**Background**

We are a small firm that builds special machines to order for demolition contractors and industrial fire brigades. They need a tracked, radio-controlled diesel demolition and firefighting robot with a breaker. It goes where a roof may fall or a fire may flare up, while the operator stands outside and works by sight and live video. Each machine goes to a single customer, and we expect about 60 a year. It is a premium machine: reliability and repair on site come before price, but tooling must pay back over small numbers.

**Goals**

- Break concrete floors and walls, with the breaker's tip reaching 4.2 m from the slewing centre and 4.5 m above the floor.
- Carry other tools of up to 350 kg at full reach, all round the machine.
- Travel at 3.5 km/h and push rubble aside with 12.5 kN.
- Throw 60 L/s of water when supplied at 10 bar.
- Run 4 hours at full engine power on one filling.
- Let the operator check all fluids without tools.

**Constraints**

- Travelling width at most 1,250 mm, for site gates and hoists.
- Working footprint at most 2,400 mm across.
- Working mass with breaker at most 2,800 kg, for a 3.5 t trailer.
- Water arrives through standard DN65 fire hoses. The water line must bear 12 bar.
- The electrical system is 12 V, to suit the customers' chargers and jump leads.
- A burst hose or an emergency stop must not let a raised load fall.
- Tools must be held to ISO 13031.
- Dust, falling rubble, spray and rough ground are normal. The machine works near fire, not in it.

## Design

## What 350 kg at full reach does

The heaviest tool sets the arm, the slewing bearing and the stance. I put its centre 0.6 m beyond the last arm pin and estimate the arm sections at 120, 140 and 100 kg. Stretched out, tool and arm make about 19.8 kN·m about the slew axis.

Other load cases are the 12.5 kN push, and the jet's recoil. The nozzle is rated for 80 L/s, and water leaves at 44.7 m/s from 10 bar: 80 × 44.7 = 3.6 kN.

## Standing wider than the gate

| Choice | Taken | Rejected, and why |
|---|---|---|
| Stance | Tracks plus four folding legs | Tracks alone: at 1,250 mm and 2,800 kg, righting moment barely exceeds overturning at 4.2 m reach |
| Arm | Three sections | Two sections: a cylinder fewer, but much less choice of elbow position for a given chisel position and angle |
| Slewing supply | Swivel with slip ring | Looped hoses: they limit rotation |
| Water line | Hoses coupled on the arm | Through the turret: a 76 mm pipe would fill the 100 mm swivel |
| Tool hold | Hook, cradle and lock pin | Friction clamp: a loose clamp drops the tool |

With the legs down, the flat of each foot ends 1,003 mm from the middle. Sideways at full reach, righting is 1,958 kg (all but arm and tool, at the mass budget of 2,548 kg) × 1.003 m against 1,306 kg·m, a ratio of about 1.5. Folded up, the feet stay within the 1,080 mm body.

## An arm that reaches over the legs

The sections are 820, 1,290 and 830 mm between pins. With the first at its lowest 25°, the tip reaches 455 + 820 cos 25° + 1,290 + 830 + 1,396 = 4,714 mm. It reaches about 5,050 mm up.

Each section is a welded S355 box with 10 mm sides. Between the second section's cylinder ears the sides are 222 mm deep. The boom cylinder's greatest 29.4 kN·m gives 179 MPa there, counting the sides alone.

| Axis | Needs | Has at 230 bar |
|---|---|---|
| First section | 16.6 kN·m at full reach | 24 |
| Second section | 11.9 kN·m | 18 |
| Third section | 5.3 kN·m | 12.6 |
| Tool tilt | 350 × 9.81 × 0.6 = 2.1 kN·m | 4.7 |
| Slew, on a 10° slope | 19.8 × sin 10° = 3.4 kN·m | 4 |
| Leg, two carrying 3,070 kg, filled and with the heaviest tool | 15.1 kN × 0.653 m = 9.9 kN·m | 10.3 |
| Blade, push at its edge | 12.5 kN × 0.277 m = 3.5 kN·m | 3.7 |
| Each track, with 5% rolling resistance | (6.25 + 0.7) kN × 0.149 m = 1.04 kN·m | 1.1 |

The first section is lifted by a retracting cylinder, so I size it on the ring area: 135 kN × 0.177 m at the lowest position. Every cylinder has a load-holding valve. The legs have only 4% in hand on an estimated mass, before friction under the feet, so their lift must be recalculated at the final mass and their 80 mm bore enlarged if it falls short.

The slewing ring has 20 M16 screws in each race. On the inner 470 mm circle, the load moment adds 4 × 19.8 / (20 × 0.47) = 8.4 kN to the worst screw.

## Pivots that live in concrete dust

Pins are 50 mm at the main joints and the lift cylinder, and 40 mm elsewhere. Keys stop them turning in their bosses, so wear falls on the bushes. Most moving joints have grease nipples; the blade's bushes are packed at assembly. Seals keep dust out.

Track rollers and idlers run on flanged bronze bushes against hardened collars. Welded walls vary in spacing, so shims of 0.5 to 4 mm take up the gap.

The recoil spring is set at 22 kN. A track's peak pull is 1,400 / 0.149 = 9.4 kN, and the idler sees twice that, 18.8 kN.

## Holding the tool without friction

The coupler's front trunnions enter hooks and its rear ones lie in cradles. A 40 mm pin then locks head and tool together. I estimate that the tilt cylinder can put 17 kN·m on this joint. Over 133 mm that is 64 kN per pin end: 51 MPa in shear, and 64 kN × 26 mm / 6,283 mm³ = 265 MPa in bending. A bolted handle and a cross bolt each keep the pin in.

## Making sixty a year

Casting patterns would be spread over too few machines, so the structure is cut plate, tube and bar.

| Pieces | Material | Process and its demand on the shape |
|---|---|---|
| Chassis, arm, leg sides, blade | S355 | Laser cut or sawn, some folded, welded; bosses bored after welding |
| Outer track beams | S235, 8 mm | Laser cut and folded |
| Ring flange, turret base | S355 | Flame cut, welded, then seats milled flat to 0.1 mm |
| Hood skins, cylinder guards, tank sheets | S235, 3 mm | Laser cut; folded where shaped |
| Sprockets, cutting edge, coupler horns | 450 HB wear steel | Laser cut; edge and horns preheated for welding |
| Rollers, idlers | C45 | Turned |
| Pivot pins, axles | 42CrMo4 | Turned, induction hardened, ground |
| Bushes | Phosphor bronze | Turned from tube |
| Chisel | 42CrMo4 | Turned, milled, hardened through |
| Exhaust pipe | 304 stainless | Mandrel bent |

The turret base's ring spigot and slew-motor bore are milled in one set-up, because their distance sets the gear backlash.

## Power, water and control

The bought 35.3 kW diesel lies across the rear, opposite the arm. Its pump gives 70 L/min at 230 bar: 70 × 23 / 60 = 26.8 kW of oil power. Cylinders, valves, travel drives, slewing ring, swivel, rubber tracks and breaker cell are also bought.

The water pipe lies on the arm's middle plane, so the jet's recoil puts no torque on the slew. Two DN65 inlets can share the flow. At 12 bar the 3.6 mm wall carries 1.2 × 68.9 / 7.2 = 11.5 MPa.

The hoses for the third section, tool tilt and breaker loop beside the joints to six couplings on the second section. Chassis hoses pass through the swivel and rubber grommets. Two driver boards on a CAN line switch 26 valve coils. The stop circuit cuts the coils and the fuel; spools centre and the load-holding valves close.

## Building and opening it

1. Weld, bore and paint the frames; press in the bushes.
2. Fit the running gear, blade and legs.
3. Fit the slewing ring, turret base, swivel, slew drive and deck.
4. Pin on the arm from its root outward, then the coupler and breaker.
5. Fit the power pack, hoses and wiring, then the covers. Fill, bleed and test.

Hand-screwed hatches open on the oil filler and sight glass, coolant, dipstick, fuel filter and the slew gearbox's oil bottle. That gearbox sits out of reach among the hoses, so it runs full, and the clear bottle above it shows any loss. Each travel hub has a recessed sight glass in the middle of its cover, where the level shows however the hub stands. A third panel opens on the cooler.

## Check against the brief

| Target | Verdict |
|---|---|
| 60 a year, premium cost | Processes suit it; not costed |
| Reach 4.2 m, height 4.5 m | Met: 4.71 m and about 5.05 m; breaking concrete there is to be tested |
| 350 kg all round | Joint torques suffice by calculation; structure and tipping to be tested |
| 3.5 km/h | Met by drive rating: 4.0 km/h |
| 12.5 kN push | Not yet shown: on firm, level ground only 6% is in hand at the tracks and 7% at the blade cylinder, and none in grip at the mass budget, with a coefficient of 0.5: 0.5 × 2,548 × 9.81 = 12.5 kN. Grip must be worked out again at the final mass, and ballast added within the 2,800 kg limit if it falls short; rough ground is to be tested |
| 60 L/s at 10 bar | To be tested, through the upper inlet alone too; nozzle rated 80 L/s |
| DN65 hoses, 12 bar | Couplings met; line to be pressure tested |
| 4 h at full power | Met by calculation: about 52 L above the pick-up's end, at about 10.5 L/h, gives 5 h |
| Fluid checks without tools | Met: engine oil, coolant and hydraulic oil need none; a sender reads the fuel level; the hubs' sight glasses and the slew gearbox's bottle spare the spanner that oil plugs alone would need |
| Width 1,250 mm | Met: 1,113 mm over hand screws and remote socket |
| Footprint 2,400 mm | Met: 2,126 mm |
| Mass 2,800 kg | Missed on present estimate |
| 12 V | Met: battery, starter, alternator and valve coils are all 12 V |
| No falling load | Provided for; to be tested |
| ISO 13031 | Held by form; to be tested |
| Dust, rubble, spray | Pivot seals, guards on three arm cylinders and sealed control boxes provided; to be tested |
| Work near fire | Not shown: the arm's hoses and the rubber tracks have no heat shields; the heat they can stand must be worked out, and shields added where needed |
| Radio, live video | Fitted, with one camera facing forward from the turret; range and view to be tested |
| Reliability, repair on site | Pins unbolt and bushes can be replaced; life and repairs to be tried |

My mass budget is 2,548 kg, but the pieces add up to about 2,805 kg dry and 2,920 kg filled. Plate thickness must come down before the trailer limit holds; that also takes away ballast and strength, so the 380 mm below and the second section's 179 MPa must then be worked out again. The model still has the thicker plate, and it lacks the interlocks below with their switches and extra slip-ring ways.

Other trade-offs remain:

- With a 350 kg tool, the centre of mass is an estimated 380 mm ahead of the slew axis, and the end rollers are at 420 mm. It must travel slowly on level ground with the arm drawn in. Before release it must get interlocks that, with such a tool, hold the arm drawn in and facing forward, and the blade just above the floor to catch a forward tip, unless all four feet carry. Their limits for arm and blade, and the places of their switches, have yet to be worked out at the final mass, so safe travel with such a tool is missed so far. The low blade will snag on rough ground, so travel there with such a tool stays open: either the centre of mass must move back, or the buyer, whom we have yet to ask, must agree to bring the tool separately.
- Tool tilt is 130°, which costs some chisel angles.
- Beyond the interlocks' switches, for which the slip ring needs more ways, there are no joint sensors, so the operator positions the arm by sight.
- One third-section cylinder hose bends to about 80 mm radius, so it is a compact, flexible type rated for that bend; it still needs a test.
- With the second section near its top, the lower water inlet dips into the hood's well, so there only the upper one can take a hose, whose bend over the hood must be tried.

design.py (build123d, millimetres) builds the pieces and their assembly, and ends with product, the parts list, where each made piece names the folder of its shop programs. Its other words: bodies: what moves as one, the first standing still; joins: how the copies of a body hold; joints: a tree, each at 0 in the pose drawn; stops: copies that meet at the end of a range; loops: pins that close a linkage; couples: gears, screws, belts and cables; cables: drawn only; order: each copy with the way it comes from, and how far; show: about six seconds of the product at work; digs: goes into the ground; carries: the load of its use; yearly: how many are made in a year; spec: the ratings, loads, sizes and flows of such a product; drives: what moves each axis; tools: tool points with their payload. Part 1 of 6:

FILE: design.py
"""Remote-controlled diesel demolition and firefighting robot with a hydraulic breaker.

x forward, z up, the origin on the floor under the slew axis. Plates lie in their own XY plane, centred on z = 0.
Each link has a frame at its root pin: x along the link, y across it, z along the pins.
"""
import functools
import math
from collections import defaultdict
from contextlib import contextmanager, nullcontext
from typing import NamedTuple

from build123d import *


# ---------------------------------------------------------------- sizes: pivots
HALF_WIDTH = 540
PIN, MAIN_PIN, PIN_PLAY = 40, 50, 0.05
BOSS, MAIN_BOSS = 70, 90  # outside diameters of bosses and pivot tubes
BUSH_WALL, BUSH_LENGTH, MAIN_BUSH_LENGTH, SEAL_WIDTH, SEAL_SQUEEZE = 5, 25, 50, 4, 0.8
BUSH_PRESS, BUSH_CLOSES = 0.08, 0.06  # a bush is turned oversize by what the press takes off its bore
WELD_FIT = 0.4  # a cut hole is this much over what is welded into it
END_PLAY = 1
EDGE, BUSH_EDGE, PIN_EDGE, RIM_EDGE = 1, 0.8, 1.5, 3  # chamfers
EDGE_BREAK, SCREW_HOLE = 0.3, 25  # on the cut edges that a hand meets; smaller holes lie under a head or nut
EYE_WIDTH, EYE_WALL = 60, 18  # the cylinders' eyes
CLEVIS = EYE_WIDTH / 2 + END_PLAY  # half the gap of a fork round an eye
CAP, MAIN_CAP, CAP_T = 66, 80, 6
PIN_THREAD, PIN_TAPPED, PIN_DRILLED = 16, 34, 42
KEY_WIDTH, KEY_HEIGHT, KEY_LENGTH, KEY_SUNK, KEY_BACK = 8, 7, 16, 4, 11  # DIN 6885 A; its middle lies KEY_BACK inside the boss
KEYWAY_WIDTH, KEYWAY_DEPTH = 8.1, 3.3
FORK_IN, FORK_OUT = 75, 110  # half widths of the arm's outer forks
EAR_OUT, LUG_OUT, LEG_PIN_OUT = 90, 51, 72  # half lengths of the other pins
LUG_T, LUG_R = 15, 48
LUG_Z = (CLEVIS + LUG_OUT) / 2
STRAP_T, STRAP_WIDTH, STRAP_ROOM = 5, 50, 6
SHEET, SHEET_R = 3, 4  # covers, guards and tanks: thickness and inside bend radius
CLEAR = {3: 3.4, 5: 5.5, 6: 6.6, 8: 9, 10: 11, 12: 13.5, 16: 17.5, 20: 22}
PITCH = {3: 0.5, 5: 0.8, 6: 1, 8: 1.25, 10: 1.5, 12: 1.75, 16: 2, 20: 2.5}

# ---------------------------------------------------------------- sizes: undercarriage
TRACK_Y, TRACK_WIDTH, TRACK_LINKS = 425, 230, 49
TRACK_BAND, TREAD, GUIDE_LUG = 26, 18, 20
WHEEL_X, WHEEL_Z, WHEEL_R, WHEEL_WIDTH, IDLER_HUB = 635, 260, 136, 44, 90
IDLER_X, IDLER_TRAVEL = -658, 50  # where 49 links of 72 put the idler; how far it goes forward, to recoil or to take the track off
ROLLER_XS, ROLLER_Z, ROLLER_R, ROLLER_HUB = (-420, -210, 0, 210, 420), 144, 55, 66
AXLE, AXLE_BOLT, GREASE_HOLE, AXLE_SHIM_T = 35, 45, 5, 2  # each shim is picked from 0.5 to 4 to fill the gap between welded walls
COLLAR, COLLAR_LENGTH, COLLAR_FLOOR, THRUST_PLAY = 50, 12, 5, 0.3  # the play is on each side
WHEEL_BORE, BUSH_FLANGE_T, FLANGE_ROOM, WHEEL_SEAL, WHEEL_SEAL_WIDTH, HUB_GAP = 42, 3, 55, 60, 7, 4  # a hub ends HUB_GAP from its wall
SPROCKET_TEETH, SPROCKET_TIP, SPROCKET_T = 13, 158, 20
HUB_DRUM, HUB_PILOT, HUB_FLANGE, HUB_PCD, HUB_BOLTS = 175, 165, 224, 200, 8
BEAM_IN, BEAM_WALL, BEAM_INNER_T = 72, 8, 15  # half the width between the beam's walls; their thicknesses
BEAM_LOW, BEAM_TOP, BEAM_REAR, BEAM_FRONT, SCALLOP = 122, 345, -710, 465, 30
SLOT_HALF, IDLER_GAP, IDLER_GAP_END = 22, 92, -470  # the slot that the idler's bolts pass in; the gap in the roof
RAIL, RAIL_V = (315, 16, 10), 46  # the yoke slides between two rails inside each wall
GREASE_WINDOW, WINDOW_AT, WINDOW_COVER, WINDOW_SCREWS = (60, 56), (-250, 268), (130, 90), 90
YOKE_T, YOKE_TAIL, YOKE_LENGTH, BULKHEAD_X, BULKHEAD_T = 20, 35, 150, 115, 15
YOKE_IN, YOKE_HALF, YOKE_X = BEAM_IN - END_PLAY - YOKE_T, RAIL_V - RAIL[1] / 2 - END_PLAY / 2, IDLER_X + YOKE_LENGTH
BRACE, BRACE_T, BRACE_SPAN = 50, 15, 228  # on both sides of a travel motor
BOX_Y, BOX_LOW, BOX_TOP, BOX_T, BELLY_X, BELLY_RISE, BELLY_R = 240, 190, 400, 10, 600, 70, 15
BELLY_WINDOW, BELLY_COVER_T, BELLY_SCREWS = (300, 260), 6, [(x, y) for x in (-140, 0, 140) for y in (-148, 148)]
CROSS_XS, CROSS_TUBE, CROSS_WALL = (-244, 244), 120, 8
BEAM_GAP = TRACK_Y - BEAM_IN - BEAM_INNER_T - BOX_Y
HOSE_WAY, SMALL_HOSE_WAY, GROMMET_WALL, GROMMET_LIP = 100, 44, 3, 5
BULKHEAD_WAY, CARRIER_WAY, BLADE_WAY_X, BLADE_WAY_Z, TRAVEL_WAY_Z = (75, 295), (200, 322), 800, 500, 275
PEDESTAL, PEDESTAL_WALL, FLANGE_BORE, FLANGE_T, FLANGE_STOCK = 500, 12, 410, 48, 50  # the flange is faced after welding
FLANGE_TAPPED, FLANGE_DRILLED, CLAMP_HOLE, CLAMP_PCD, CLAMP_HOLES = 34, 38, 6, 438, 20
LEG_X, LEG_HALF, LEG_WALL, LEG_DOUBLER_T, LEG_WEB, LEG_ROOF_T, LEG_CHAMFER = 1068, 62.5, 12, 6, 8, 6, 28
LEG_PIVOT, LEG_ANCHOR, LEG_ROD = (350, 320), (308, 452), (900, 150)  # out from the middle, up from the floor
LEG_END, LEG_NOSE, LEG_KNEE, COVER_KNEE, COVER_TAIL = 1000, 195, (575, 442), (590, 460), (285, 562)
FOOT_T, FOOT_WIDTH, FOOT_TOE, SPREAD = 10, 150, 40, 2126
CARRIER_IN, CARRIER_T, CARRIER_LOW, CARRIER_TOP = 70, 15, 250, 535
CARRIER_X = LEG_X - CARRIER_IN - CARRIER_T  # where the chassis box ends
BLADE_PIVOT, BLADE_ANGLE, BLADE_ARM_Y, BLADE_ANCHOR, BLADE_ROD = (1215, 290), 35, 190, (1075, 470), (305, 55)
BLADE_FACE, BLADE_T, MOULD_R, BLADE_END_T = ((395, 70), (370, -25), (370, -125), (410, -246)), 6, 14, 10
BLADE_STRIP, FOOT_CLEAT, PUSH_ARM_T = (50, 10), (20, 120, 10), 20
BLADE_BOX, BLADE_JAW = (60, 100, 8), 32  # the arms and lugs reach so far round the box
BLADE_TOE_UP, BLADE_TOE = 20, 12  # their toes back the cutting edge: how far above the mouldboard's end they stop, and their height there

# ---------------------------------------------------------------- sizes: slew and upper body
DECK_TOP, DECK_T, DECK_SLOT, DECK_SLOT_X = 595, 15, 122, -280
SEAT_T, SPIGOT, SEAT_R, SEAT_FACED = 30, 3, 312, 63.5  # the turret's base plate; its seat is faced round a spigot
SEAT_TOP = DECK_TOP - DECK_T
RING_H, RING_STEP, RING_R, RACE_R = 50, 10, 310, 262
RING_Z = SEAT_TOP - SEAT_T + SPIGOT - RING_STEP - RING_H
DECK_BOLTS, RING_ACCESS, RING_ACCESS_AT = [(x, y) for x in (-190, 0, 190, 400) for y in (-150, 150)], 50, (147, 175)
INNER_PCD, OUTER_PCD, RING_BOLTS = 470, 576, 20
MODULE, RING_TEETH, PINION_TEETH, BACKLASH = 5, 84, 14, 0.3
PINION_X = -MODULE * (RING_TEETH - PINION_TEETH) / 2
SLEW_PILOT, SLEW_PCD = 110, 150
SWIVEL, SWIVEL_H, SWIVEL_PCD, CORE, CORE_FLATS, CORE_PLAY, CORE_LOW = 100, 250, 130, 96, 84, 3, 270
SWIVEL_BORE, SLEW_BORE, SPIGOT_R = SWIVEL + 0.5, SLEW_PILOT + 0.05, RACE_R  # the outer ring has 0.1 of play on the spigot
RIB_T, RIB_H, RIB_X = 15, 130, -265
HOOD_REAR, HOOD_FRONT, HOOD_TOP, HOOD_R, CREASE_X, BROW_Z = -690, 447, 1385, 75, 135, 1250
HOOD_SLOPE = math.degrees(math.atan2(HOOD_TOP - BROW_Z, HOOD_FRONT - CREASE_X))
HOOD_IN = HALF_WIDTH - SHEET
WELL_Y, WELL_X, WELL_LOW = 200, -320, 1200  # the opening that the arm stands in
VENT, VENT_SIZE = (-85, 792), (635, 100)
HOOD_SCREWS = [(x, z) for x in (-672, 430) for z in (612, 908, 1205)] + [(x, 612) for x in (-462, -120, 228)]
COWL_SCREWS = [(-704, z) for z in (660, 950, 1240)]
SOCKET_AT, KEY_AT, PANEL_THREAD = (331, 883), (331, 966), 22
STOP_AT = (-300, 1250)  # on the cowl's back
FRAME_TOP, BOW_XS, BOW_STRIP, BOW_SCREW_X, BOW_SCREW_YS = 1290, (-660, -365), 50, 15, (30, 230, 445)
ROOF_HATCH, ROOF_HATCH_AT, ROOF_HATCH_LAP, ROOF_HATCH_SCREWS = (235, 410), (sum(BOW_XS) / 2, -250), (32, 10), 300  # between the bows
COOLER_WINDOW, COOLER_WINDOW_Z, GRILLE_LAP, GRILLE_SCREWS = (670, 510), 912, 42, (720, 420)  # in the cowl's back
BOW_UNIT_Y, BOW_BOLT_Z, BOW_BOLTS = -125, 1342, 100  # the header tank hangs on the rear bow, the fuel filter on the front one
EXHAUST, EXHAUST_WALL, EXHAUST_R, EXHAUST_START, EXHAUST_Z, EXHAUST_TOP = 48.3, 2.6, 100, -465, 1270, 1445
FILL_START, FILL_LENGTH, FILL_FALL, FILL_LUG_XS, FILL_LUG, FILL_LUG_SCREWS = (-560, 1165), 750, 5, (-430, 60), (70, 195), 40  # along the right frame
RAIL_Z, HANGER_T, FILTER_X, FILTER_SCREWS = 1268, 5, -275, 150  # units hang on the frames' top rails
SLOPE_SCREWS, LEDGE_T = [(322, y) for y in (228, 504)], 6  # along the hood's slope, and across
HATCH, HATCH_LAP, HATCH_SCREW_XS, SILL = ((-580, 912), (380, 1235)), 32, (-560, -140, 280), 26  # in the left side
HATCH_TOP_SCREWS, HATCH_LOW_SCREWS = ([(x, z) for x in HATCH_SCREW_XS] for z in (HATCH[1][1] + 20, HATCH[0][1] - 18))
FRAME_T, COWL_SIDE, COWL_X, COWL_Y, COWL_R, COWL_TOP = 8, -730, -830, 390, 14, 1310
NOSE_X, NOSE_CORNER, NOSE_Z, CHIN = 682, (607, 470), 1067, 35
NOSE_SLOPE = math.degrees(math.atan2(BROW_Z - NOSE_Z, NOSE_X - HOOD_FRONT))
GRILLE_AT, GRILLE_PITCH, GRILLE_COUNT, GRILLE_HOLE = (332, 851), (58, 54), (4, 7), 32
LAMP_Y, LAMP_ALONG, LAMP_GUARD, LAMP_SCREWS, LAMP_WINDOW = 350, 148, (230, 156, (52, 18)), (190, 200), (200, 140)  # the guard is a wedge
LAMP, LAMP_FACE, LAMP_DIP, LAMP_BOLTS, LAMP_BRACKET_T = (80, 120, 45), (515, 1165), 15, 60, 5  # it stands upright behind its guard
NOSE_FLOOR_T, NOSE_BOLTS = 10, ((470, 228), (470, 505), (575, 505), (575, 228))
RADIO_AT, RADIO_SCREWS = (522, 361), 150  # the camera stands at the same place in the other nose
SILENCER_AT, SILENCER, STAND_H = (-220, -360), (320, 240, 158), 77
EXHAUST_AT, PRECLEANER_AT, BEACON_AT, ANTENNA_AT = (-120, -345), (-555, 90), (-590, 390), (-765, 300)
TANK_X, TANK_LENGTH, TANK_Y, TANK_WIDTH, OIL_H, FUEL_H = 110, 590, 352, 285, 505, 350  # 79 L and 55 L
FUEL_CAP_AT, NECK, NECK_WALL, NECK_LENGTH, NECK_AT = (-742, -425), 42.4, 2.6, 55, (255, -98)  # in the cowl's lid, and in the tank's
DRAIN_X, DRAIN_Y = 300, 275
TANK_FOOT_T, TANK_BOLT_X, TANK_BOLT_Y, PAD_T = 15, 320, 100, 15
VALVE_X, VALVE_Z, STAND_WIDTH, STAND_SPAN, STAND_POST_T = 90, 983, 70, 304, 12
ENGINE_AT, ENGINE_FEET, MOUNT_H = (-505, -150), (380, 520), 45
CRANK_Z, BELL_Y, PUMP_BOLTS = 170, 330, 146  # above the feet; from the engine's middle; SAE B
COOLER_X, COOLER_BOLT_Y = -780, 365
VALVE_BOLTS, CHASSIS_VALVE_X, CHASSIS_VALVE_BOLTS = (380, 90), 420, (240, 70)
CONTROL_BOX, CONTROL_X, BOARD, BOARD_HOLES, BOARD_T = (300, 200, 70), 10, (120, 160), [(x, y) for x in (-55, 55) for y in (-75, 0, 75)], 1.6
COIL_PLUG_X, COIL_PLUG_YS, SUPPLY_PLUG, CAN_PLUG, SENSOR_PLUG = 51, (45, 34, 23, 12, -12, -23, -34, -45), (-44, 70), (-16.5, -25), (7, -69)
FUSES_AT = (-590, 470)
BATTERY, BATTERY_AT, BATTERY_SCREWS, TRAY_T = (175, 242, 190), (-338, 345), 296, 10  # EN 50342 size L2

# ---------------------------------------------------------------- sizes: arm and tool
SHOULDER, LIFT_ANCHOR = (455, 738), (185, 800)
ARM_1, ARM_2, ARM_3 = 820, 1290, 830  # from pin to pin
ARM_1_ANGLE, ARM_2_ANGLE, ARM_3_ANGLE = 102.5, 37.5, -36  # from level, as it stands
ARM_HALF, ARM_WALL, ARM_WEB, CHEEK_T = 70, 10, 8, 20
ARM_1_TAIL, ARM_1_LUG = (860, 205), (-110, -115)
LUG_TAIL, LUG_TAIL_VS, PACKER_T, WELD_LAND = 300, (-30, 38), 12, 8
ARM_2_EAR, ARM_2_ANCHOR, ARM_2_TOP, ARM_2_LOW = (235, -97), (524, -86), 70, -25
ARM_3_EAR, ARM_3_ANCHOR, ROCKER_ROOT = (175, -173), (-13, 153), (730, 10)
ROCKER, ROCKER_ROD, ROCKER_TIE, LINK, TIE = 298, (222, 46), (140, 36), 202, 30
GUARD_GAP, SLEEVE_GAP, GUARD_HALF, SLEEVE_HALF = 4.5, 9, 58, 64
WIDE_SLEEVE_HALF, WIDE_SLEEVE_SKIRT = 76, -24  # the dipper's passes outside the third section's ears, and under its own hoses
PIPE, PIPE_WALL, PIPE_V, KNEE_U, LATERAL_U, LATERAL, NOZZLE_U = 76.1, 3.6, 340, 45, 305, 220, 905  # DN65
INLET, INLET_BEND, INLET_SPLAY, STRUT_US = 180, 45, 75, (125, 686)  # both inlets point back and to the left, away from the arm and its hoses
HOSE_GUIDE_U, COUPLING_U, BRACKET_T, HOSE_VS, HOSE_Z = 303, 911, 20, (45, 0, -45), 118
TOOL_PIN, TOOL_LOCK, TOOL_TIE = (222, -45), (90, -62), (132, 0)  # from the tilt pin
HEAD_OUT = FORK_IN + CHEEK_T
TRUNNION, TRUNNION_LENGTH, TRUNNION_SEAT, TRUNNION_LEAD = 60, 25, 15, 5
HORN_T, HOOK_PLAY, CRADLE_PLAY, D_CAP, D_CAP_FLAT, D_CAP_T = 20, 0.5, 1.5, 92, 10, 15
HORN_OUT = HEAD_OUT + TRUNNION_LENGTH + END_PLAY
LOCK_EYE, LOCK_PLAY, LOCK_OUT, LOCK_T, LOCK_TIE = 42, 0.5, HORN_OUT + 4, 10, 32  # the lock pin's eyes; its handle lies LOCK_OUT from the middle
CROSS_BOLT, CROSS_Z, LOCK_NOSE, LOCK_TIP = 10, -HORN_OUT - 14, 14, 30  # the lock pin's far end
BASE_TOP, BASE_T, BASE, BASE_X, BASE_EAR = -135, 20, (320, 330), 115, (210, 130, 50)
BASE_BOLTS = [(x, y) for x in (-138, 138) for y in (-143, -48, 48, 143)]
BREAKER_X, CASE_WIDTH, CASE_IN, CASE_T, CASE_LOW = 127, 270, 75, 15, -910
CASE_TOP = BASE_TOP - 2 * BASE_T
CASE_BOLT_XS, BLOCK_VS = (-80, 80), (-820, -320)
CASE_BOLTS = [(x, y) for x in CASE_BOLT_XS for y in BLOCK_VS]
BOLT_GUARD, BOLT_GUARD_BORE, BOLT_GUARD_H, BOLT_GUARD_EDGE = 70, 50, 20, 2.5
CELL, CELL_LOW, PORT_V = 130, -1027, -470
CHISEL, CHISEL_LENGTH, CHISEL_TIP, CHISEL_POINT, CHISEL_NOSE, CHISEL_EDGE = 55, 490, -1390, 62, 6, 2
RETAINER, RETAINER_V, CHISEL_FLAT, CHISEL_PLAY, CHISEL_TRAVEL, PISTON_STROKE = 16, -950, 16, 0.4, 25, 60
LUG_EYE, BLOCK_EDGE, SHIM_T, SHIM_HOLE, GREASE_V = 31, 3, 2, 20.3, -990  # the cell's two mounting blocks reach 1.5 diameters round each screw

# ranges in degrees from the pose as drawn; positive lifts. They give a working radius of 4710 and a height of 5050
RANGES = {"arm 1": (-77.5, 15), "arm 2": (-43, 47), "arm 3": (-22, 90), "tool": (-50, 80), "leg": (-6, 105), "blade": (-38, 2)}

S355, S235, C45, ALLOY, BRONZE = "structural steel S355", "mild steel S235", "steel C45", "alloy steel 42CrMo4", "phosphor bronze"
WEAR_STEEL, STAINLESS = "wear steel 450 HB", "stainless steel 304"
RED, BLACK, BRIGHT, GREY = "#e01e24 paint", "#16181b paint", "zinc steel", "dark grey paint"
PALE = "#d3cfb0 paint"  # the coupler is painted in the colour of yellow zinc


# ---------------------------------------------------------------- plane geometry
def polar(r, angle, about=(0, 0)):
    return (about[0] + r * math.cos(math.radians(angle)), about[1] + r * math.sin(math.radians(angle)))


def heading(a, b):
    return math.degrees(math.atan2(b[1] - a[1], b[0] - a[0]))


def turned(point, angle, about=(0, 0)):
    return polar(math.dist(point, about), heading(about, point) + angle, about)


def on_link(root, angle, point):
    return polar(math.hypot(*point), heading((0, 0), point) + angle, root)


def elbow(a, first, b, second):
    """Where a bar from a and a bar from b meet, left of the line from a to b."""
    span = math.dist(a, b)
    return polar(first, heading(a, b) + math.degrees(math.acos((first**2 + span**2 - second**2) / (2 * first * span))), a)


def grid(x, y):
    return [(i * x / 2, j * y / 2) for i in (-1, 1) for j in (-1, 1)]


def circle_of(diameter, count, start=0.5):
    return [polar(diameter / 2, 360 * (k + start) / count) for k in range(count)]


def mirrored(half):
    """An outline from its right half, which runs upward."""
    return [*half, *(type(p)(-p[0], *p[1:]) if isinstance(p, Eye) else (-p[0], *p[1:]) for p in reversed(half))]


class Eye(NamedTuple):
    """A circle that an outline wraps round."""
    x: float
    y: float
    r: float


def edges_through(nodes, closed=True):
    """Lines and arcs through corners (x, y), rounded corners (x, y, r) and Eyes, anticlockwise."""
    wrap = [n.r if isinstance(n, Eye) else 0 for n in nodes]
    ways = []
    for k, a in enumerate(nodes):
        b, rise = nodes[(k + 1) % len(nodes)], wrap[(k + 1) % len(nodes)] - wrap[k]
        ways.append(heading(a, b) - math.degrees(math.asin(rise / math.dist(a[:2], b[:2]))))
    corners = []
    for k, node in enumerate(nodes):
        before, after = ways[k - 1], ways[k]
        turn = (after - before + 180) % 360 - 180
        if wrap[k]:
            corners.append([polar(node.r, before - 90 + (after - before) % 360 * f, node) for f in (0, 0.5, 1)])
        elif len(node) > 2 and node[2]:
            side = math.copysign(90, turn)
            centre = polar(node[2], before + side, polar(-node[2] * math.tan(math.radians(abs(turn) / 2)), before, node))
            corners.append([polar(node[2], before - side + turn * f, centre) for f in (0, 0.5, 1)])
        else:
            corners.append([node[:2]])
    edges = []
    for k, corner in enumerate(corners):
        if len(corner) == 3:
            edges.append(Edge.make_three_point_arc(*corner))
        following = corners[(k + 1) % len(corners)][0]
        if (closed or k + 1 < len(corners)) and math.dist(corner[-1], following) > 1e-6:
            edges.append(Edge.make_line(corner[-1], following))
    return edges


def contour(*nodes):
    return Face(Wire(edges_through(nodes)))


def oblong(width, height, r=0, at=(0, 0)):
    return contour(*((at[0] + i * width / 2, at[1] + j * height / 2, r) for i, j in ((-1, -1), (1, -1), (1, 1), (-1, 1))))


def disc(diameter, at=(0, 0)):
    return Face(Wire.make_circle(diameter / 2, Plane((*at, 0))))


def fold_section(line, t, r):
    """The section of a folded sheet: line is one face, the metal lies left of it, r is the inside radius."""
    ways = [heading(a, b) for a, b in zip(line, line[1:])]
    near, far = [line[0]], [polar(t, ways[0] + 90, line[0])]
    for point, before, after in zip(line[1:], ways, ways[1:]):
        turn = (after - before + 180) % 360 - 180
        near.append((*point, r + t * (turn > 0)))
        far.append((*polar(t / math.cos(math.radians(turn / 2)), before + 90 + turn / 2, point), r + t * (turn < 0)))
    return contour(*near, line[-1], polar(t, ways[-1] + 90, line[-1]), *reversed(far))


def shell(line, t, start, end, trims=(), plane=Plane.XY):
    """A folded sheet whose edges are cut square in the flat: line is its inside, anticlockwise, with the bend radii.
    It runs from start to end along the plane's normal, and keeps what lies behind each of the trims."""
    skin = Shell.extrude(plane.offset(start) * Wire(edges_through(line, closed=False)), plane.z_dir * (end - start))
    for trim in trims:
        skin = Shell((skin & Solid.make_box(8000, 8000, 4000, trim.offset(-4000).shift_origin(trim.from_local_coords((-4000, -4000, -4000))))).faces())
    return max((Solid.thicken(skin, way * t) for way in (1, -1)), key=lambda solid: solid.volume)


def gear_outline(teeth, root, tip, thinner):
    """Involute teeth of 20 degrees, one of them on the x axis."""
    pitch_r = MODULE * teeth / 2
    base = pitch_r * math.cos(math.radians(20))
    involute = lambda r: math.degrees(math.tan(a := math.acos(min(base / r, 1))) - a)
    half = lambda r: 90 / teeth - math.degrees(thinner / 2 / pitch_r) + involute(pitch_r) - involute(r)
    radii = [max(base, root) + (tip - max(base, root)) * f for f in (0, 0.15, 0.4, 0.7, 1)]
    edges = []
    for k in range(teeth):
        at = 360 * k / teeth
        up, down = [polar(r, at - half(r)) for r in radii], [polar(r, at + half(r)) for r in reversed(radii)]
        edges += [Edge.make_spline([Vector(p) for p in up]), Edge.make_line(up[-1], down[0]), Edge.make_spline([Vector(p) for p in down])]
        following = at + 360 / teeth - half(radii[0])
        gap = [down[-1], *([polar(root, at + half(root)), polar(root, following)] if root < base else []), polar(radii[0], following)]
        edges += [Edge.make_line(a, b) for a, b in zip(gap, gap[1:])]
    return Face(Wire(edges))


# ---------------------------------------------------------------- the pose
SIDE = Rot(90, 0, 0)  # a drawing in x and z, seen from the right
ELBOW = polar(ARM_1, ARM_1_ANGLE, SHOULDER)
KNUCKLE = polar(ARM_2, ARM_2_ANGLE, ELBOW)
WRIST = polar(ARM_3, ARM_3_ANGLE, KNUCKLE)
ROCKER_PIN = on_link(KNUCKLE, ARM_3_ANGLE, ROCKER_ROOT)
LINK_LOW = on_link(WRIST, 0, TOOL_PIN)
LINK_TOP = elbow(ROCKER_PIN, ROCKER, LINK_LOW, LINK)
ROCKER_ANGLE = heading(ROCKER_PIN, LINK_TOP)
RANGES["rocker"] = tuple(heading(ROCKER_PIN, elbow(ROCKER_PIN, ROCKER, turned(LINK_LOW, a, WRIST), LINK)) - ROCKER_ANGLE for a in RANGES["tool"])


def frame(point, angle=0, plane=SIDE):
    return plane * Pos(*point) * Rot(0, 0, angle)


class Ram(NamedTuple):
    """A hydraulic cylinder and the joint that it swings. neck: from the base pin to the barrel."""
    bore: float
    outer: float
    rod: float
    neck: float
    base: tuple
    eye: tuple
    pivot: tuple
    swing: tuple
    grams: tuple
    pads: tuple = ()  # along the barrel, for its guard
    sleeve_pad: float = 0  # from the rod's eye, for the guard that slides
    port_angle: float = 45  # round the barrel, from its underside
    piped: bool = False  # a steel pipe brings the base's port to the rod's end
    skirt: float = 18  # how far the guards reach past the axis
    pin: float = PIN
    nipples: tuple = (180, 0)  # round the base's eye and the rod's eye
    valve: tuple = ()  # along the barrel: the two pipes that an outside load-holding valve stands on
    flank: float = 0  # from the barrel's end to ports that open sideways, through the guard
    lean: float = 0  # of the sliding guard's straps, from the rod toward the guard's web

    @property
    def eye_r(self):
        return self.pin / 2 + EYE_WALL

    @property
    def length(self):
        return math.dist(self.base, self.eye)

    @property
    def lengths(self):
        return sorted(math.dist(self.base, turned(self.eye, a, self.pivot)) for a in self.swing)

    @property
    def stroke(self):
        return self.lengths[1] - self.lengths[0]

    @property
    def end(self):
        return self.neck + RAM_CAP + RAM_PISTON + self.stroke + RAM_GLAND

    @property
    def ports(self):
        """One hose fitting on each side; they lie along the barrel, unless they are on its flanks."""
        if self.flank:
            return [(self.end - self.flank, 0, side * (self.outer / 2 + 5)) for side in (1, -1)]
        under, aside = polar(self.outer / 2 + 10, self.port_angle)
        return [(self.end - 28 if self.piped else self.neck + 28, -under, aside), (self.end - 28, -under, -aside)]

    @property
    def guard_in(self):
        return self.outer / 2 + GUARD_GAP

    @property
    def sleeve_in(self):
        return self.guard_in + SLEEVE_GAP

    @property
    def name(self):
        return f"hydraulic cylinder bore {self.bore} rod {self.rod} stroke {self.stroke:.0f}, 230 bar, with load-holding valve; each eye has a hardened bush and two wiper seals"


RAM_CAP, RAM_PISTON, RAM_GLAND, RAM_PLAY, RAM_PORT = 12, 30, 35, 0.1, 34
LIFT = Ram(100, 114, 50, 60, LIFT_ANCHOR, on_link(SHOULDER, ARM_1_ANGLE, ARM_1_TAIL), SHOULDER, RANGES["arm 1"], (15500, 13000), pin=MAIN_PIN, nipples=(270, 0))
BOOM = Ram(80, 95, 45, 130, on_link(SHOULDER, ARM_1_ANGLE, ARM_1_LUG), on_link(ELBOW, ARM_2_ANGLE, ARM_2_EAR), ELBOW, RANGES["arm 2"], (13000, 10500), (170, 470), 135, nipples=(90, 0))
DIPPER = Ram(80, 95, 45, 42, on_link(ELBOW, ARM_2_ANGLE, ARM_2_ANCHOR), on_link(KNUCKLE, ARM_3_ANGLE, ARM_3_EAR), KNUCKLE, RANGES["arm 3"], (11500, 8500), (100, 470), 46, piped=True, skirt=45, nipples=(135, 0), flank=90, lean=17)
TILT = Ram(70, 83, 40, 42, on_link(KNUCKLE, ARM_3_ANGLE, ARM_3_ANCHOR), on_link(ROCKER_PIN, ROCKER_ANGLE, ROCKER_ROD), ROCKER_PIN, RANGES["rocker"], (8500, 7000), (100, 420), 92, piped=True)
LEG = Ram(80, 92, 45, 45, LEG_ANCHOR, LEG_ROD, LEG_PIVOT, RANGES["leg"], (7500, 7000), port_angle=40, nipples=(150, 0))
BLADE = Ram(50, 60, 30, 45, BLADE_ANCHOR, on_link(BLADE_PIVOT, BLADE_ANGLE, BLADE_ROD), BLADE_PIVOT, RANGES["blade"], (4600, 3200), port_angle=25, nipples=(90, 300), valve=(110, 195))

# ---------------------------------------------------------------- the list of pieces, and shapes that several share
PIECES = {}
UP = (Align.CENTER, Align.CENTER, Align.MIN)
DOWN = (Align.CENTER, Align.CENTER, Align.MAX)
ALONG_X, ALONG_Y = (0, 90, 0), (-90, 0, 0)


def made(name, material, finish, **words):
    """Enters a piece that the shop makes; its folder is its function's name."""
    def enter(build):
        PIECES[name] = {"folder": build.__name__.removeprefix("make_"), "material": material, "finish": finish, **words}
        return functools.cache(build)
    return enter


def bought(name, what, finish=None, grams=None, **words):
    def enter(build):
        PIECES[name] = {"bought": what, **({"finish": finish} if finish else {}), **({"grams": grams} if grams else {}), **words}
        return functools.cache(build)
    return enter


def thread(d, start, way, length, male=False, pitch=None):
    return {"male": male, "d": d, "pitch": pitch or PITCH[d], "from": list(start), "to": [s + w * length for s, w in zip(start, way)]}


def plate(outline, t, holes=(), windows=()):
    """A flat cut plate. holes: (diameter, centres); windows: other cut-outs."""
    with BuildPart() as part:
        extrude(outline, amount=t / 2, both=True)
        for diameter, centres in holes:
            with Locations(*centres):
                Hole(diameter / 2, depth=t)
        for window in windows:
            extrude(window, amount=t, both=True, mode=Mode.SUBTRACT)
    return part.part


def folded(line, t, r, width):
    with BuildPart() as part:
        extrude(fold_section(line, t, r), amount=width / 2, both=True)
    return part.part


def sleeve(outer, bore, length, edge=EDGE):
    """A turned ring on z = 0, with lead-in chamfers."""
    with BuildPart() as part:
        Cylinder(outer / 2, length, align=UP)
        Cylinder(bore / 2, length, align=UP, mode=Mode.SUBTRACT)
        chamfer(part.edges().filter_by(GeomType.CIRCLE), edge)
    return part.part


def lathed(*profile):
    """A solid of revolution about z, from its half section (r, z)."""
    with BuildPart() as part:
        revolve(Plane.XZ * contour(*profile), Axis.Z)
    return part.part


def box_tube(width, height, wall, length):
    with BuildPart() as part:
        with BuildSketch():
            RectangleRounded(width, height, 2 * wall)
            RectangleRounded(width - 2 * wall, height - 2 * wall, wall, mode=Mode.SUBTRACT)
        extrude(amount=length / 2, both=True)
    return part.part


def other_hand(piece, about=Plane.XY):
    with BuildPart() as part:
        add(piece)
        mirror(about=about, mode=Mode.REPLACE)
    return part.part


def edge_wedge(edge, *faces):
    """What the edge break takes off between two faces."""
    def section(point):
        a, b = (face.normal_at(point) for face in faces)
        return Wire.make_polygon([point + a - b * (1 + EDGE_BREAK), point + b - a * (1 + EDGE_BREAK), point + a + b])

    steps = 1 if edge.geom_type == GeomType.LINE else 8
    return Solid.make_loft([section(edge @ (k / steps)) for k in range(steps + 1)])


def edges_broken(t, *trims, holes=SCREW_HOLE):
    """For a piece of thickness t whose cut edges are brushed: chamfers them, and its round holes from that diameter up.
    trims: the planes that cut slantwise through its bends. The piece as the laser and the brake leave it is the function's blank."""
    def finish(blank):
        @functools.wraps(blank)
        def build():
            with BuildPart() as part:
                add(blank())
                faces_at = defaultdict(list)
                for face in part.faces():
                    for edge in face.edges():
                        faces_at[edge].append(face)
                square = [edge for edge, (a, *b) in faces_at.items() if b and abs(a.normal_at(edge @ 0.5).dot(b[0].normal_at(edge @ 0.5))) < 0.1]
                cut = [edge for edge in square if abs(edge.length - t) > 0.01 and not (edge.is_closed and edge.length < math.pi * holes)]
                slanted = [edge for edge in cut if any(abs(trim.to_local_coords(edge @ 0.5).Z) < t for trim in trims)]
                chamfer([edge for edge in cut if edge not in slanted], EDGE_BREAK)
                for edge in slanted:
                    if edge.length > 8 * t:  # the short arcs at the corners go into the weld
                        add(edge_wedge(edge, *faces_at[edge]), mode=Mode.SUBTRACT)
            return part.part
        build.blank = blank
        return build
    return finish


# ---------------------------------------------------------------- screws and nuts
HEXAGON = {8: (13, 5.3, 6.8), 10: (16, 6.4, 8.4), 12: (18, 7.5, 10.8), 16: (24, 10, 14.8), 20: (30, 12.5, 18)}  # across flats, head, nut
CAP_SCREW = {3: (5.5, 2.5), 5: (8.5, 4), 6: (10, 5), 8: (13, 6), 12: (18, 10), 16: (24, 14), 20: (30, 17)}  # head, key


def hexagon_bolt(d, length):
    flats, height, _ = HEXAGON[d]
    with BuildPart() as part:
        with BuildSketch():
            RegularPolygon(flats / 2, 6, major_radius=False)
        extrude(amount=height)
        Cylinder(d / 2, length, align=DOWN)
    return part.part


def socket_screw(d, length):
    head, key = CAP_SCREW[d]
    with BuildPart() as part:
        Cylinder(head / 2, d, align=UP)
        Cylinder(d / 2, length, align=DOWN)
        with BuildSketch(Plane.XY.offset(d)):
            RegularPolygon(key / 2, 6, major_radius=False)
        extrude(amount=-0.55 * d, mode=Mode.SUBTRACT)
    return part.part


def nut(d):
    flats, _, height = HEXAGON[d]
    with BuildPart() as part:
        with BuildSketch():
            RegularPolygon(flats / 2, 6, major_radius=False)
            Circle(d / 2, mode=Mode.SUBTRACT)
        extrude(amount=height)
    return part.part


@bought("Pin bolt, thread lock", "ISO4017 M16x35")
def make_pin_bolt():
    return hexagon_bolt(16, 35)


@bought("Idler bolt, thread lock", f"ISO4017 M16x{AXLE_BOLT}")
def make_idler_bolt():
    return hexagon_bolt(16, AXLE_BOLT)


@bought("Flange bolt", "ISO4017 M16x60")
def make_flange_bolt():
    return hexagon_bolt(16, 60)


@bought("Unit bolt, thread lock", "ISO4017 M12x30")
def make_unit_bolt():
    return hexagon_bolt(12, 30)


@bought("Small bolt, thread lock", "ISO4017 M8x25")
def make_small_bolt():
    return hexagon_bolt(8, 25)


@bought("Lock bolt", "ISO4762 M16x35")
def make_lock_bolt():
    return socket_screw(16, 35)


@bought("Retainer plug, thread lock", "ISO4026 M20x20", "blackened steel")
def make_retainer_plug():
    with BuildPart() as part:
        Cylinder(10, 20, align=DOWN)
        with BuildSketch():
            RegularPolygon(5, 6, major_radius=False)
        extrude(amount=-7.8, mode=Mode.SUBTRACT)
    return part.part


@bought("Ring screw, thread lock", "ISO4762 M16x60")
def make_ring_screw():
    return socket_screw(16, 60)


@bought("Ring bolt, thread lock", "ISO4017 M16x75")
def make_ring_bolt():
    return hexagon_bolt(16, 75)


@bought("Sprocket screw, thread lock", "ISO4762 M12x35")
def make_sprocket_screw():
    return socket_screw(12, 35)


@bought("Casing screw", "ISO4762 M20x200", "blackened steel")
def make_casing_screw():
    return socket_screw(20, 200)


@bought("Board screw, thread lock", "ISO4762 M3x8")
def make_board_screw():
    return socket_screw(3, 8)


@bought("Lid screw, thread lock", "ISO4762 M5x12")
def make_lid_screw():
    return socket_screw(5, 12)


def button_screw(length):
    with BuildPart() as part:
        add(lathed((0, -length), (4, -length), (4, 0), (7, 0), (7, 1.2), (2.9, 4.4), (0, 4.4)))
        with BuildSketch(Plane.XY.offset(4.4)):
            RegularPolygon(2.5, 6, major_radius=False)
        extrude(amount=-2.6, mode=Mode.SUBTRACT)
    return part.part


@bought("Cover screw, thread lock", "ISO7380 M8x12", BRIGHT)
def make_cover_screw():
    return button_screw(12)


@bought("Lamp screw, thread lock", "ISO7380 M8x16", BRIGHT)
def make_lamp_screw():
    return button_screw(16)


@bought("Hand screw", "flat knurled thumb screw DIN 653 M8 x 16, with a nylon patch", "blackened steel", 38, threads=[thread(8, (0, 0, 0), (0, 0, -1), 16, male=True)])
def make_hand_screw():
    return lathed((0, -16), (4, -16), (4, 0), (15, 0, 1), (15, 6, 1), (0, 6))


SUNK_HEAD = 33.6  # ISO 10642 M16


@bought("Coupler screw, thread lock", "countersunk socket screw ISO 10642 M16 x 40, 10.9", BRIGHT, 72, threads=[thread(16, (0, 0, -9), (0, 0, -1), 31, male=True)])
def make_coupler_screw():
    with BuildPart() as part:
        add(lathed((0, -40), (8, -40), (8, 8 - SUNK_HEAD / 2), (SUNK_HEAD / 2, 0), (0, 0)))
        with BuildSketch():
            RegularPolygon(5, 6, major_radius=False)
        extrude(amount=-5, mode=Mode.SUBTRACT)
    return part.part


@bought("Weld nut", "ISO4032 M8")
def make_weld_nut():
    return nut(8)


@bought("Nut M12, thread lock", "ISO4032 M12")
def make_nut_m12():
    return nut(12)


@bought("Nut M16, thread lock", "ISO4032 M16")
def make_nut_m16():
    return nut(16)


@bought("Nut M20, thread lock", "ISO4032 M20", "blackened steel")
def make_nut_m20():
    return nut(20)


# ---------------------------------------------------------------- pivots: pins, caps, bosses, tubes, bushes
def blind_thread(tapped, drilled, point=140, d=PIN_THREAD):
    """A tapped hole down from z = 0, with the drill's point."""
    core = (d - PITCH[d]) / 2
    return lathed((0, 0), (0, -drilled - core / math.tan(math.radians(point / 2))), (core, -drilled), (core, -tapped), (d / 2, -tapped), (d / 2, 0))


def tapped_bar(d, length):
    """Chamfered, and tapped at both ends for its caps."""
    with BuildPart() as part:
        Cylinder(d / 2, length)
        chamfer(part.edges().filter_by(GeomType.CIRCLE), PIN_EDGE)
        with Locations(Pos(0, 0, length / 2), Pos(0, 0, -length / 2) * Rot(180, 0, 0)):
            add(blind_thread(PIN_TAPPED, PIN_DRILLED), mode=Mode.SUBTRACT)
    return part.part


class Pin(NamedTuple):
    """A hardened and ground pivot pin. fork: half the width over its bosses; beyond: how far it stands out of them."""
    d: float
    fork: float
    beyond: float = 0

    @property
    def half(self):
        return self.fork + self.beyond

    @property
    def key_at(self):
        return (self.d / 2 - KEY_SUNK, 0, self.fork - KEY_BACK)


PINS = {"Main pin": Pin(MAIN_PIN, FORK_OUT), "Tail pin": Pin(MAIN_PIN, EAR_OUT), "Fork pin": Pin(PIN, FORK_OUT), "Long pin": Pin(PIN, FORK_OUT, STRAP_ROOM),
        "Ear pin": Pin(PIN, EAR_OUT), "Strap pin": Pin(PIN, EAR_OUT, STRAP_ROOM), "Leg pin": Pin(PIN, LEG_PIN_OUT), "Lug pin": Pin(PIN, LUG_OUT),
        "Coupler pin": Pin(PIN, HEAD_OUT, TRUNNION_SEAT)}


def pin(name):
    """A key in one boss keeps it from turning, so that only the greased bushes wear."""
    size = PINS[name]
    with BuildPart() as part:
        add(tapped_bar(size.d - PIN_PLAY, 2 * size.half))
        with BuildSketch(Plane(size.key_at, x_dir=(0, 0, 1), z_dir=(1, 0, 0))):
            SlotOverall(KEY_LENGTH, KEY_WIDTH)
        extrude(amount=KEY_HEIGHT, mode=Mode.SUBTRACT)
    return part.part


@bought("Pin key", "parallel key DIN 6885 A 8 x 7 x 16, C45", "steel", 6)
def make_pin_key():
    with BuildPart() as part:
        with BuildSketch(Plane((0, 0, 0), x_dir=(0, 0, 1), z_dir=(1, 0, 0))):
            SlotOverall(KEY_LENGTH, KEY_WIDTH)
        extrude(amount=KEY_HEIGHT)
    return part.part


def end_threads(half):
    return [thread(PIN_THREAD, (0, 0, s * half), (0, 0, -s), PIN_TAPPED) for s in (1, -1)]


@made("Main pin", ALLOY, "steel", threads=end_threads(PINS["Main pin"].half))
def make_main_pin():
    return pin("Main pin")


@made("Tail pin", ALLOY, "steel", threads=end_threads(PINS["Tail pin"].half))
def make_tail_pin():
    return pin("Tail pin")


@made("Fork pin", ALLOY, "steel", threads=end_threads(PINS["Fork pin"].half))
def make_fork_pin():
    return pin("Fork pin")


@made("Long pin", ALLOY, "steel", threads=end_threads(PINS["Long pin"].half))
def make_long_pin():
    return pin("Long pin")


@made("Ear pin", ALLOY, "steel", threads=end_threads(PINS["Ear pin"].half))
def make_ear_pin():
    return pin("Ear pin")


@made("Strap pin", ALLOY, "steel", threads=end_threads(PINS["Strap pin"].half))
def make_strap_pin():
    return pin("Strap pin")


@made("Leg pin", ALLOY, "steel", threads=end_threads(PINS["Leg pin"].half))
def make_leg_pin():
    return pin("Leg pin")


@made("Lug pin", ALLOY, "steel", threads=end_threads(PINS["Lug pin"].half))
def make_lug_pin():
    return pin("Lug pin")


@made("Coupler pin", ALLOY, "steel", threads=end_threads(PINS["Coupler pin"].half))
def make_coupler_pin():
    return pin("Coupler pin")


@made("Main pin cap", S235, RED)
def make_main_pin_cap():
    return plate(disc(MAIN_CAP), CAP_T, [(CLEAR[16], [(0, 0)])])


@made("Pin cap", S235, RED)
def make_pin_cap():
    return plate(disc(CAP), CAP_T, [(CLEAR[16], [(0, 0)])])


PIECES["Chassis pin cap"] = {**PIECES["Pin cap"], "finish": BLACK}


def keyway(bore):
    """Toward +x."""
    return oblong(bore / 2 + KEYWAY_DEPTH, KEYWAY_WIDTH, 0, (bore / 4 + KEYWAY_DEPTH / 2, 0))


def boss(outer, bore, length):
    with BuildPart() as part:
        add(sleeve(outer, bore, length))
        extrude(keyway(bore), amount=length, both=True, mode=Mode.SUBTRACT)
    return part.part


@made("Main boss", S355, RED)
def make_main_boss():
    return boss(MAIN_BOSS, MAIN_PIN, FORK_OUT - FORK_IN)


@made("Tail boss", S355, RED)
def make_tail_boss():
    return boss(MAIN_BOSS, MAIN_PIN, EAR_OUT - CLEVIS)


@made("Anchor boss", S355, BLACK)
def make_anchor_boss():
    return boss(MAIN_BOSS, MAIN_PIN, FORK_OUT - CLEVIS)


@made("Fork boss", S355, RED)
def make_fork_boss():
    return boss(BOSS, PIN, FORK_OUT - FORK_IN)


@made("Deep boss", S355, RED)
def make_deep_boss():
    return boss(BOSS, PIN, FORK_OUT - CLEVIS)


@made("Ear boss", S355, RED)
def make_ear_boss():
    return boss(BOSS, PIN, EAR_OUT - CLEVIS)


@made("Lug boss", S355, RED)
def make_lug_boss():
    return boss(BOSS, PIN, LUG_OUT - CLEVIS)


@made("Leg boss", S355, BLACK)
def make_leg_boss():
    return boss(BOSS, PIN, LEG_PIN_OUT - CLEVIS)


PIECES["Carrier boss"] = {**PIECES["Ear boss"], "finish": BLACK}
PIECES["Chassis boss"] = {**PIECES["Lug boss"], "finish": BLACK}
PIECES["Coupler boss"] = {**PIECES["Lug boss"], "finish": PALE}
PIECES["Turret main boss"] = {**PIECES["Main boss"], "finish": BLACK}
TUBE_HALF = {"Main tube": FORK_IN - END_PLAY / 2, "Pivot tube": FORK_IN - END_PLAY / 2, "Leg tube": CARRIER_IN - END_PLAY / 2, "Blade tube": CLEVIS - END_PLAY / 2}
NIPPLE = 8


def pivot_tube(outer, d, half, greased=True):
    """Holds two bushes and their seals; a nipple on +x feeds the grease room between them, or it is packed for life."""
    with BuildPart() as part:
        with Locations((0, 0, -half)):
            add(sleeve(outer, d + 2 * BUSH_WALL, 2 * half))
        if greased:
            Cylinder(NIPPLE / 2, outer, rotation=ALONG_X, align=UP, mode=Mode.SUBTRACT)
    return part.part


@made("Main tube", S355, RED, threads=[thread(NIPPLE, (MAIN_BOSS / 2, 0, 0), (-1, 0, 0), 15)])
def make_main_tube():
    return pivot_tube(MAIN_BOSS, MAIN_PIN, TUBE_HALF["Main tube"])


@made("Pivot tube", S355, RED, threads=[thread(NIPPLE, (BOSS / 2, 0, 0), (-1, 0, 0), 10)])
def make_pivot_tube():
    return pivot_tube(BOSS, PIN, TUBE_HALF["Pivot tube"])


@made("Leg tube", S355, BLACK, threads=[thread(NIPPLE, (BOSS / 2, 0, 0), (-1, 0, 0), 10)])
def make_leg_tube():
    return pivot_tube(BOSS, PIN, TUBE_HALF["Leg tube"])


@made("Blade tube", S355, BLACK)
def make_blade_tube():
    return pivot_tube(BOSS, PIN, TUBE_HALF["Blade tube"], greased=False)


@made("Main bush", BRONZE, "bronze")
def make_main_bush():
    return sleeve(MAIN_PIN + 2 * BUSH_WALL + BUSH_PRESS, MAIN_PIN + BUSH_CLOSES, MAIN_BUSH_LENGTH, BUSH_EDGE)


@made("Bush", BRONZE, "bronze")
def make_bush():
    return sleeve(PIN + 2 * BUSH_WALL + BUSH_PRESS, PIN + BUSH_CLOSES, BUSH_LENGTH, BUSH_EDGE)


def pin_seal(d):
    """A steel-cased lip seal on z = 0, as it is before the pin spreads its lip."""
    outer, lip = d / 2 + BUSH_WALL, d / 2 - SEAL_SQUEEZE
    return lathed((d / 2 + 1, 0), (outer, 0), (outer, SEAL_WIDTH), (lip, SEAL_WIDTH), (lip, SEAL_WIDTH / 4))


@bought("Main pin seal", "pin dust seal 50 x 60 x 4, steel cased", "black rubber", 10, material="rubber NBR")
def make_main_pin_seal():
    return pin_seal(MAIN_PIN)


@bought("Pin seal", "pin dust seal 40 x 50 x 4, steel cased", "black rubber", 8, material="rubber NBR")
def make_pin_seal():
    return pin_seal(PIN)


def grommet(hole, t):
    """Lines the edge of a hose way in a plate of thickness t."""
    r, lip, half = hole / 2, hole / 2 + GROMMET_LIP, t / 2
    side = [(r, half), (lip, half), (lip, half + GROMMET_WALL), (r - GROMMET_WALL, half + GROMMET_WALL, 2)]
    return lathed(*side, *((p[0], -p[1], *p[2:]) for p in reversed(side)))


@bought("Chassis grommet", "rubber grommet for a 100 mm hole in 10 mm plate", "black rubber", 30, material="rubber CR")
def make_chassis_grommet():
    return grommet(HOSE_WAY, BOX_T)


@bought("Small grommet", "rubber grommet for a 44 mm hole in 15 mm plate", "black rubber", 16, material="rubber CR")
def make_small_grommet():
    return grommet(SMALL_HOSE_WAY, CARRIER_T)


@bought("Grease nipple", "grease nipple DIN 71412 A M8", BRIGHT, 6, threads=[thread(NIPPLE, (0, 0, 0), (0, 0, -1), 7, male=True)])
def make_grease_nipple():
    with BuildPart() as part:
        add(lathed((0, -7), (4, -7), (4, 0), (2.4, 3), (2.4, 6.5), (3.25, 8), (2.2, 10.5), (0, 10.5)))
        with BuildSketch():
            RegularPolygon(4.5, 6, major_radius=False)
        extrude(amount=3)
    return part.part


# ---------------------------------------------------------------- cylinders and their guards
PAD_SCREWS = 24  # between the two screws of a rod's guard pad


def ram_eye(r, part_length, height):
    """The outline of a cylinder's eye with its shank toward +x."""
    return contour(Eye(0, 0, r), (part_length, -height / 2), (part_length, height / 2))

def eye_bore(ram, angle):
    """The bore of an eye's bush with its grease groove, and the way to it from the nipple"""
    with BuildPart() as part:
        Cylinder(ram.pin / 2, EYE_WIDTH)
        Cylinder(ram.pin / 2 + 1.5, 5)
        with Locations(Rot(0, 0, angle) * Pos(ram.eye_r + 1, 0) * Rot(*ALONG_X)):
            Cylinder(NIPPLE / 2, 11, align=DOWN)
            Cylinder(2, EYE_WALL + 2, align=DOWN)
    return part.part


def eye_thread(ram, angle):
    return thread(NIPPLE, (*polar(ram.eye_r, angle), 0), (*polar(-1, angle), 0), 10)


def barrel(ram):
    """The base pin at the origin, the barrel along +x, the guard on +y."""
    start = ram.neck + RAM_CAP
    with BuildPart() as part:
        extrude(ram_eye(ram.eye_r, ram.neck + 2, min(ram.outer * 0.6, 56)), amount=EYE_WIDTH / 2, both=True)
        add(eye_bore(ram, ram.nipples[0]), mode=Mode.SUBTRACT)
        with Locations((ram.neck, 0, 0)):
            Cylinder(ram.outer / 2, ram.end - ram.neck, rotation=ALONG_X, align=UP)
        if ram.flank:
            with Locations((ram.ports[0][0] + RAM_PORT, 0, 0)):
                Box(3 * RAM_PORT, 44, 2 * ram.ports[0][2])
        else:
            with Locations(*ram.ports):
                Cylinder(12, RAM_PORT, rotation=ALONG_X)
        if ram.piped:
            under, aside = polar(ram.outer / 2 + 5, ram.port_angle + 19)
            with Locations((ram.ports[0][0], -under, aside)):
                Cylinder(6, ram.ports[0][0] - start, rotation=ALONG_X, align=DOWN)
        if ram.valve:
            with Locations(*((x, 0, 0) for x in ram.valve)):
                Cylinder(5, ram.outer / 2 + 25, rotation=ALONG_Y, align=DOWN)
            with Locations((sum(ram.valve) / 2, -ram.outer / 2 - 35, 0)):
                Box(ram.valve[1] - ram.valve[0] + 30, 25, 45)
        for x in ram.pads:
            with Locations((x, ram.guard_in, 0)):
                Box(30, 20, 30, align=(Align.CENTER, Align.MAX, Align.CENTER))
                Cylinder(4, 10, rotation=ALONG_Y, align=DOWN, mode=Mode.SUBTRACT)
        with Locations((start, 0, 0)):
            Cylinder(ram.bore / 2, RAM_PISTON + ram.stroke, rotation=ALONG_X, align=UP, mode=Mode.SUBTRACT)
            Cylinder(ram.rod / 2, ram.end - start, rotation=ALONG_X, align=UP, mode=Mode.SUBTRACT)
    return part.part


def rod(ram):
    """The eye at the origin, rod and piston toward -x."""
    reach = ram.lengths[0] - ram.neck - RAM_CAP
    with BuildPart() as part:
        Cylinder(ram.eye_r, EYE_WIDTH)
        with Locations((-reach, 0, 0)):
            Cylinder((ram.rod - RAM_PLAY) / 2, reach, rotation=ALONG_X, align=UP)
            Cylinder((ram.bore - RAM_PLAY) / 2, RAM_PISTON, rotation=ALONG_X, align=UP)
        add(eye_bore(ram, ram.nipples[1]), mode=Mode.SUBTRACT)
        if ram.sleeve_pad:
            with Locations((-ram.sleeve_pad, ram.sleeve_in, 0)):
                Box(24, ram.sleeve_in, 42, align=(Align.CENTER, Align.MAX, Align.CENTER))
                with Locations((0, 0, -PAD_SCREWS / 2), (0, 0, PAD_SCREWS / 2)):
                    Cylinder(4, 14, rotation=ALONG_Y, align=DOWN, mode=Mode.SUBTRACT)
    return part.part


def barrel_words(ram):
    return dict(what=ram.name, finish=BLACK, grams=ram.grams[0],
                threads=[eye_thread(ram, ram.nipples[0]), *(thread(8, (x, ram.guard_in, 0), (0, -1, 0), 10) for x in ram.pads)])


def rod_words(ram):
    return dict(what=ram.name, finish="chrome", grams=ram.grams[1],
                threads=[eye_thread(ram, ram.nipples[1]), *(thread(8, (-ram.sleeve_pad, ram.sleeve_in, z * PAD_SCREWS / 2), (0, -1, 0), 14) for z in (-1, 1) if ram.sleeve_pad)])


@bought("Lift barrel", **barrel_words(LIFT))
def make_lift_barrel():
    return barrel(LIFT)


@bought("Lift rod", **rod_words(LIFT))
def make_lift_rod():
    return rod(LIFT)


@bought("Boom barrel", **barrel_words(BOOM))
def make_boom_barrel():
    return barrel(BOOM)


@bought("Boom rod", **rod_words(BOOM))
def make_boom_rod():
    return rod(BOOM)


@bought("Dipper barrel", **barrel_words(DIPPER))
def make_dipper_barrel():
    return barrel(DIPPER)


@bought("Dipper rod", **rod_words(DIPPER))
def make_dipper_rod():
    return rod(DIPPER)


@bought("Tilt barrel", **barrel_words(TILT))
def make_tilt_barrel():
    return barrel(TILT)


@bought("Tilt rod", **rod_words(TILT))
def make_tilt_rod():
    return rod(TILT)


@bought("Leg barrel", **barrel_words(LEG))
def make_leg_barrel():
    return barrel(LEG)


@bought("Leg rod", **rod_words(LEG))
def make_leg_rod():
    return rod(LEG)


@bought("Blade barrel", **barrel_words(BLADE))
def make_blade_barrel():
    return barrel(BLADE)


@bought("Blade rod", **rod_words(BLADE))
def make_blade_rod():
    return rod(BLADE)


def guard(inside, half, skirt, start, end, screws, notch=0, cut_back=0, hoses=0):
    """A channel along x with its web on +y. At its start, the web may have a notch for the grease gun, and the flanges be cut back.
    hoses: where two hoses pass through the flanges."""
    top = inside + SHEET
    section = fold_section([(half, -skirt), (half, top), (-half, top), (-half, -skirt)], SHEET, SHEET_R)
    with BuildPart() as part:
        extrude(Plane((start, 0, 0), x_dir=(0, 0, -1), z_dir=(1, 0, 0)) * section, amount=end - start, dir=(1, 0, 0))
        with Locations(*((x, inside, z) for x, z in screws)):
            Cylinder(CLEAR[8] / 2, 3 * SHEET, rotation=ALONG_Y, mode=Mode.SUBTRACT)
        if notch:
            with Locations((start + notch / 4, inside, 0)):
                Cylinder(notch / 2, 3 * SHEET, rotation=ALONG_Y, mode=Mode.SUBTRACT)
        if hoses:
            with Locations((hoses, 0, 0)):
                Cylinder(RAM_PORT / 2, 3 * half, mode=Mode.SUBTRACT)
        if cut_back:
            passing = STRAP_WIDTH / 2 + 3
            extrude(contour((start, -skirt), (start + cut_back + 30, -skirt), (start + cut_back, passing, 10), (start, passing)), amount=half, both=True, mode=Mode.SUBTRACT)
    return part.part


def barrel_guard(ram, start, end, **cuts):
    return guard(ram.guard_in, GUARD_HALF, ram.skirt, start, end, [(x, 0) for x in ram.pads], **cuts)


def rod_guard(ram, length, half=SLEEVE_HALF, skirt=None, **cuts):
    return guard(ram.sleeve_in, half, skirt or ram.skirt, -length, 18 - ram.sleeve_pad, [(-ram.sleeve_pad, z * PAD_SCREWS / 2) for z in (-1, 1)], **cuts)


@made("Boom barrel guard", S235, BLACK)
@edges_broken(SHEET)
def make_boom_barrel_guard():
    return barrel_guard(BOOM, 50, 580, notch=24)


@made("Dipper guard", S235, BLACK)
@edges_broken(SHEET)
def make_dipper_guard():
    return barrel_guard(DIPPER, 42, 515, hoses=DIPPER.ports[0][0])  # there they stay clear of both arms


@made("Tilt barrel guard", S235, BLACK)
@edges_broken(SHEET)
def make_tilt_barrel_guard():
    return barrel_guard(TILT, 42, 470)


@made("Boom rod guard", S235, BLACK)
@edges_broken(SHEET)
def make_boom_rod_guard():
    return rod_guard(BOOM, 600)


@made("Dipper rod guard", S235, BLACK)
@edges_broken(SHEET)
def make_dipper_rod_guard():
    return rod_guard(DIPPER, 480, WIDE_SLEEVE_HALF, WIDE_SLEEVE_SKIRT)


@made("Tilt rod guard", S235, BLACK)
@edges_broken(SHEET)
def make_tilt_rod_guard():
    return rod_guard(TILT, 490, cut_back=125)  # it passes over the barrel guard's ears


def strap(out, straight, joggle, lap, flange=SLEEVE_HALF):
    """Hangs a guard on a pin: the eye lies outside the boss, the tail toward -x on the guard's flange."""
    eye_z = out + (STRAP_ROOM - STRAP_T) / 2
    line = [(-straight - joggle - lap, flange), (-straight - joggle, flange), (-straight, eye_z), (0, eye_z)]
    with BuildPart() as part:
        extrude(Plane.XZ * fold_section(line, STRAP_T, 7), amount=STRAP_WIDTH / 2, both=True)
        with Locations((0, 0, eye_z)):
            Cylinder(BOOM.eye_r + 3, STRAP_T, align=UP)
            Cylinder((PIN + 0.5) / 2, STRAP_T, align=UP, mode=Mode.SUBTRACT)
            Box(PIN / 2 + KEYWAY_DEPTH + 1, KEYWAY_WIDTH + 1, STRAP_T, align=(Align.MIN, Align.CENTER, Align.MIN), mode=Mode.SUBTRACT)  # lets the pin's key in
    return part.part


@made("Boom guard strap", S235, BLACK)
def make_boom_guard_strap():
    return strap(EAR_OUT, 95, 45, 55)


@made("Dipper guard strap", S235, BLACK)
def make_dipper_guard_strap():
    return strap(EAR_OUT, 52, 36, 40, WIDE_SLEEVE_HALF)


@made("Tilt guard strap", S235, BLACK)
def make_tilt_guard_strap():
    return strap(FORK_OUT, 150, 55, 50)


@made("Tilt guard ear", S235, BLACK)
def make_tilt_guard_ear():
    return strap(EAR_OUT, 130, 45, 45, GUARD_HALF)
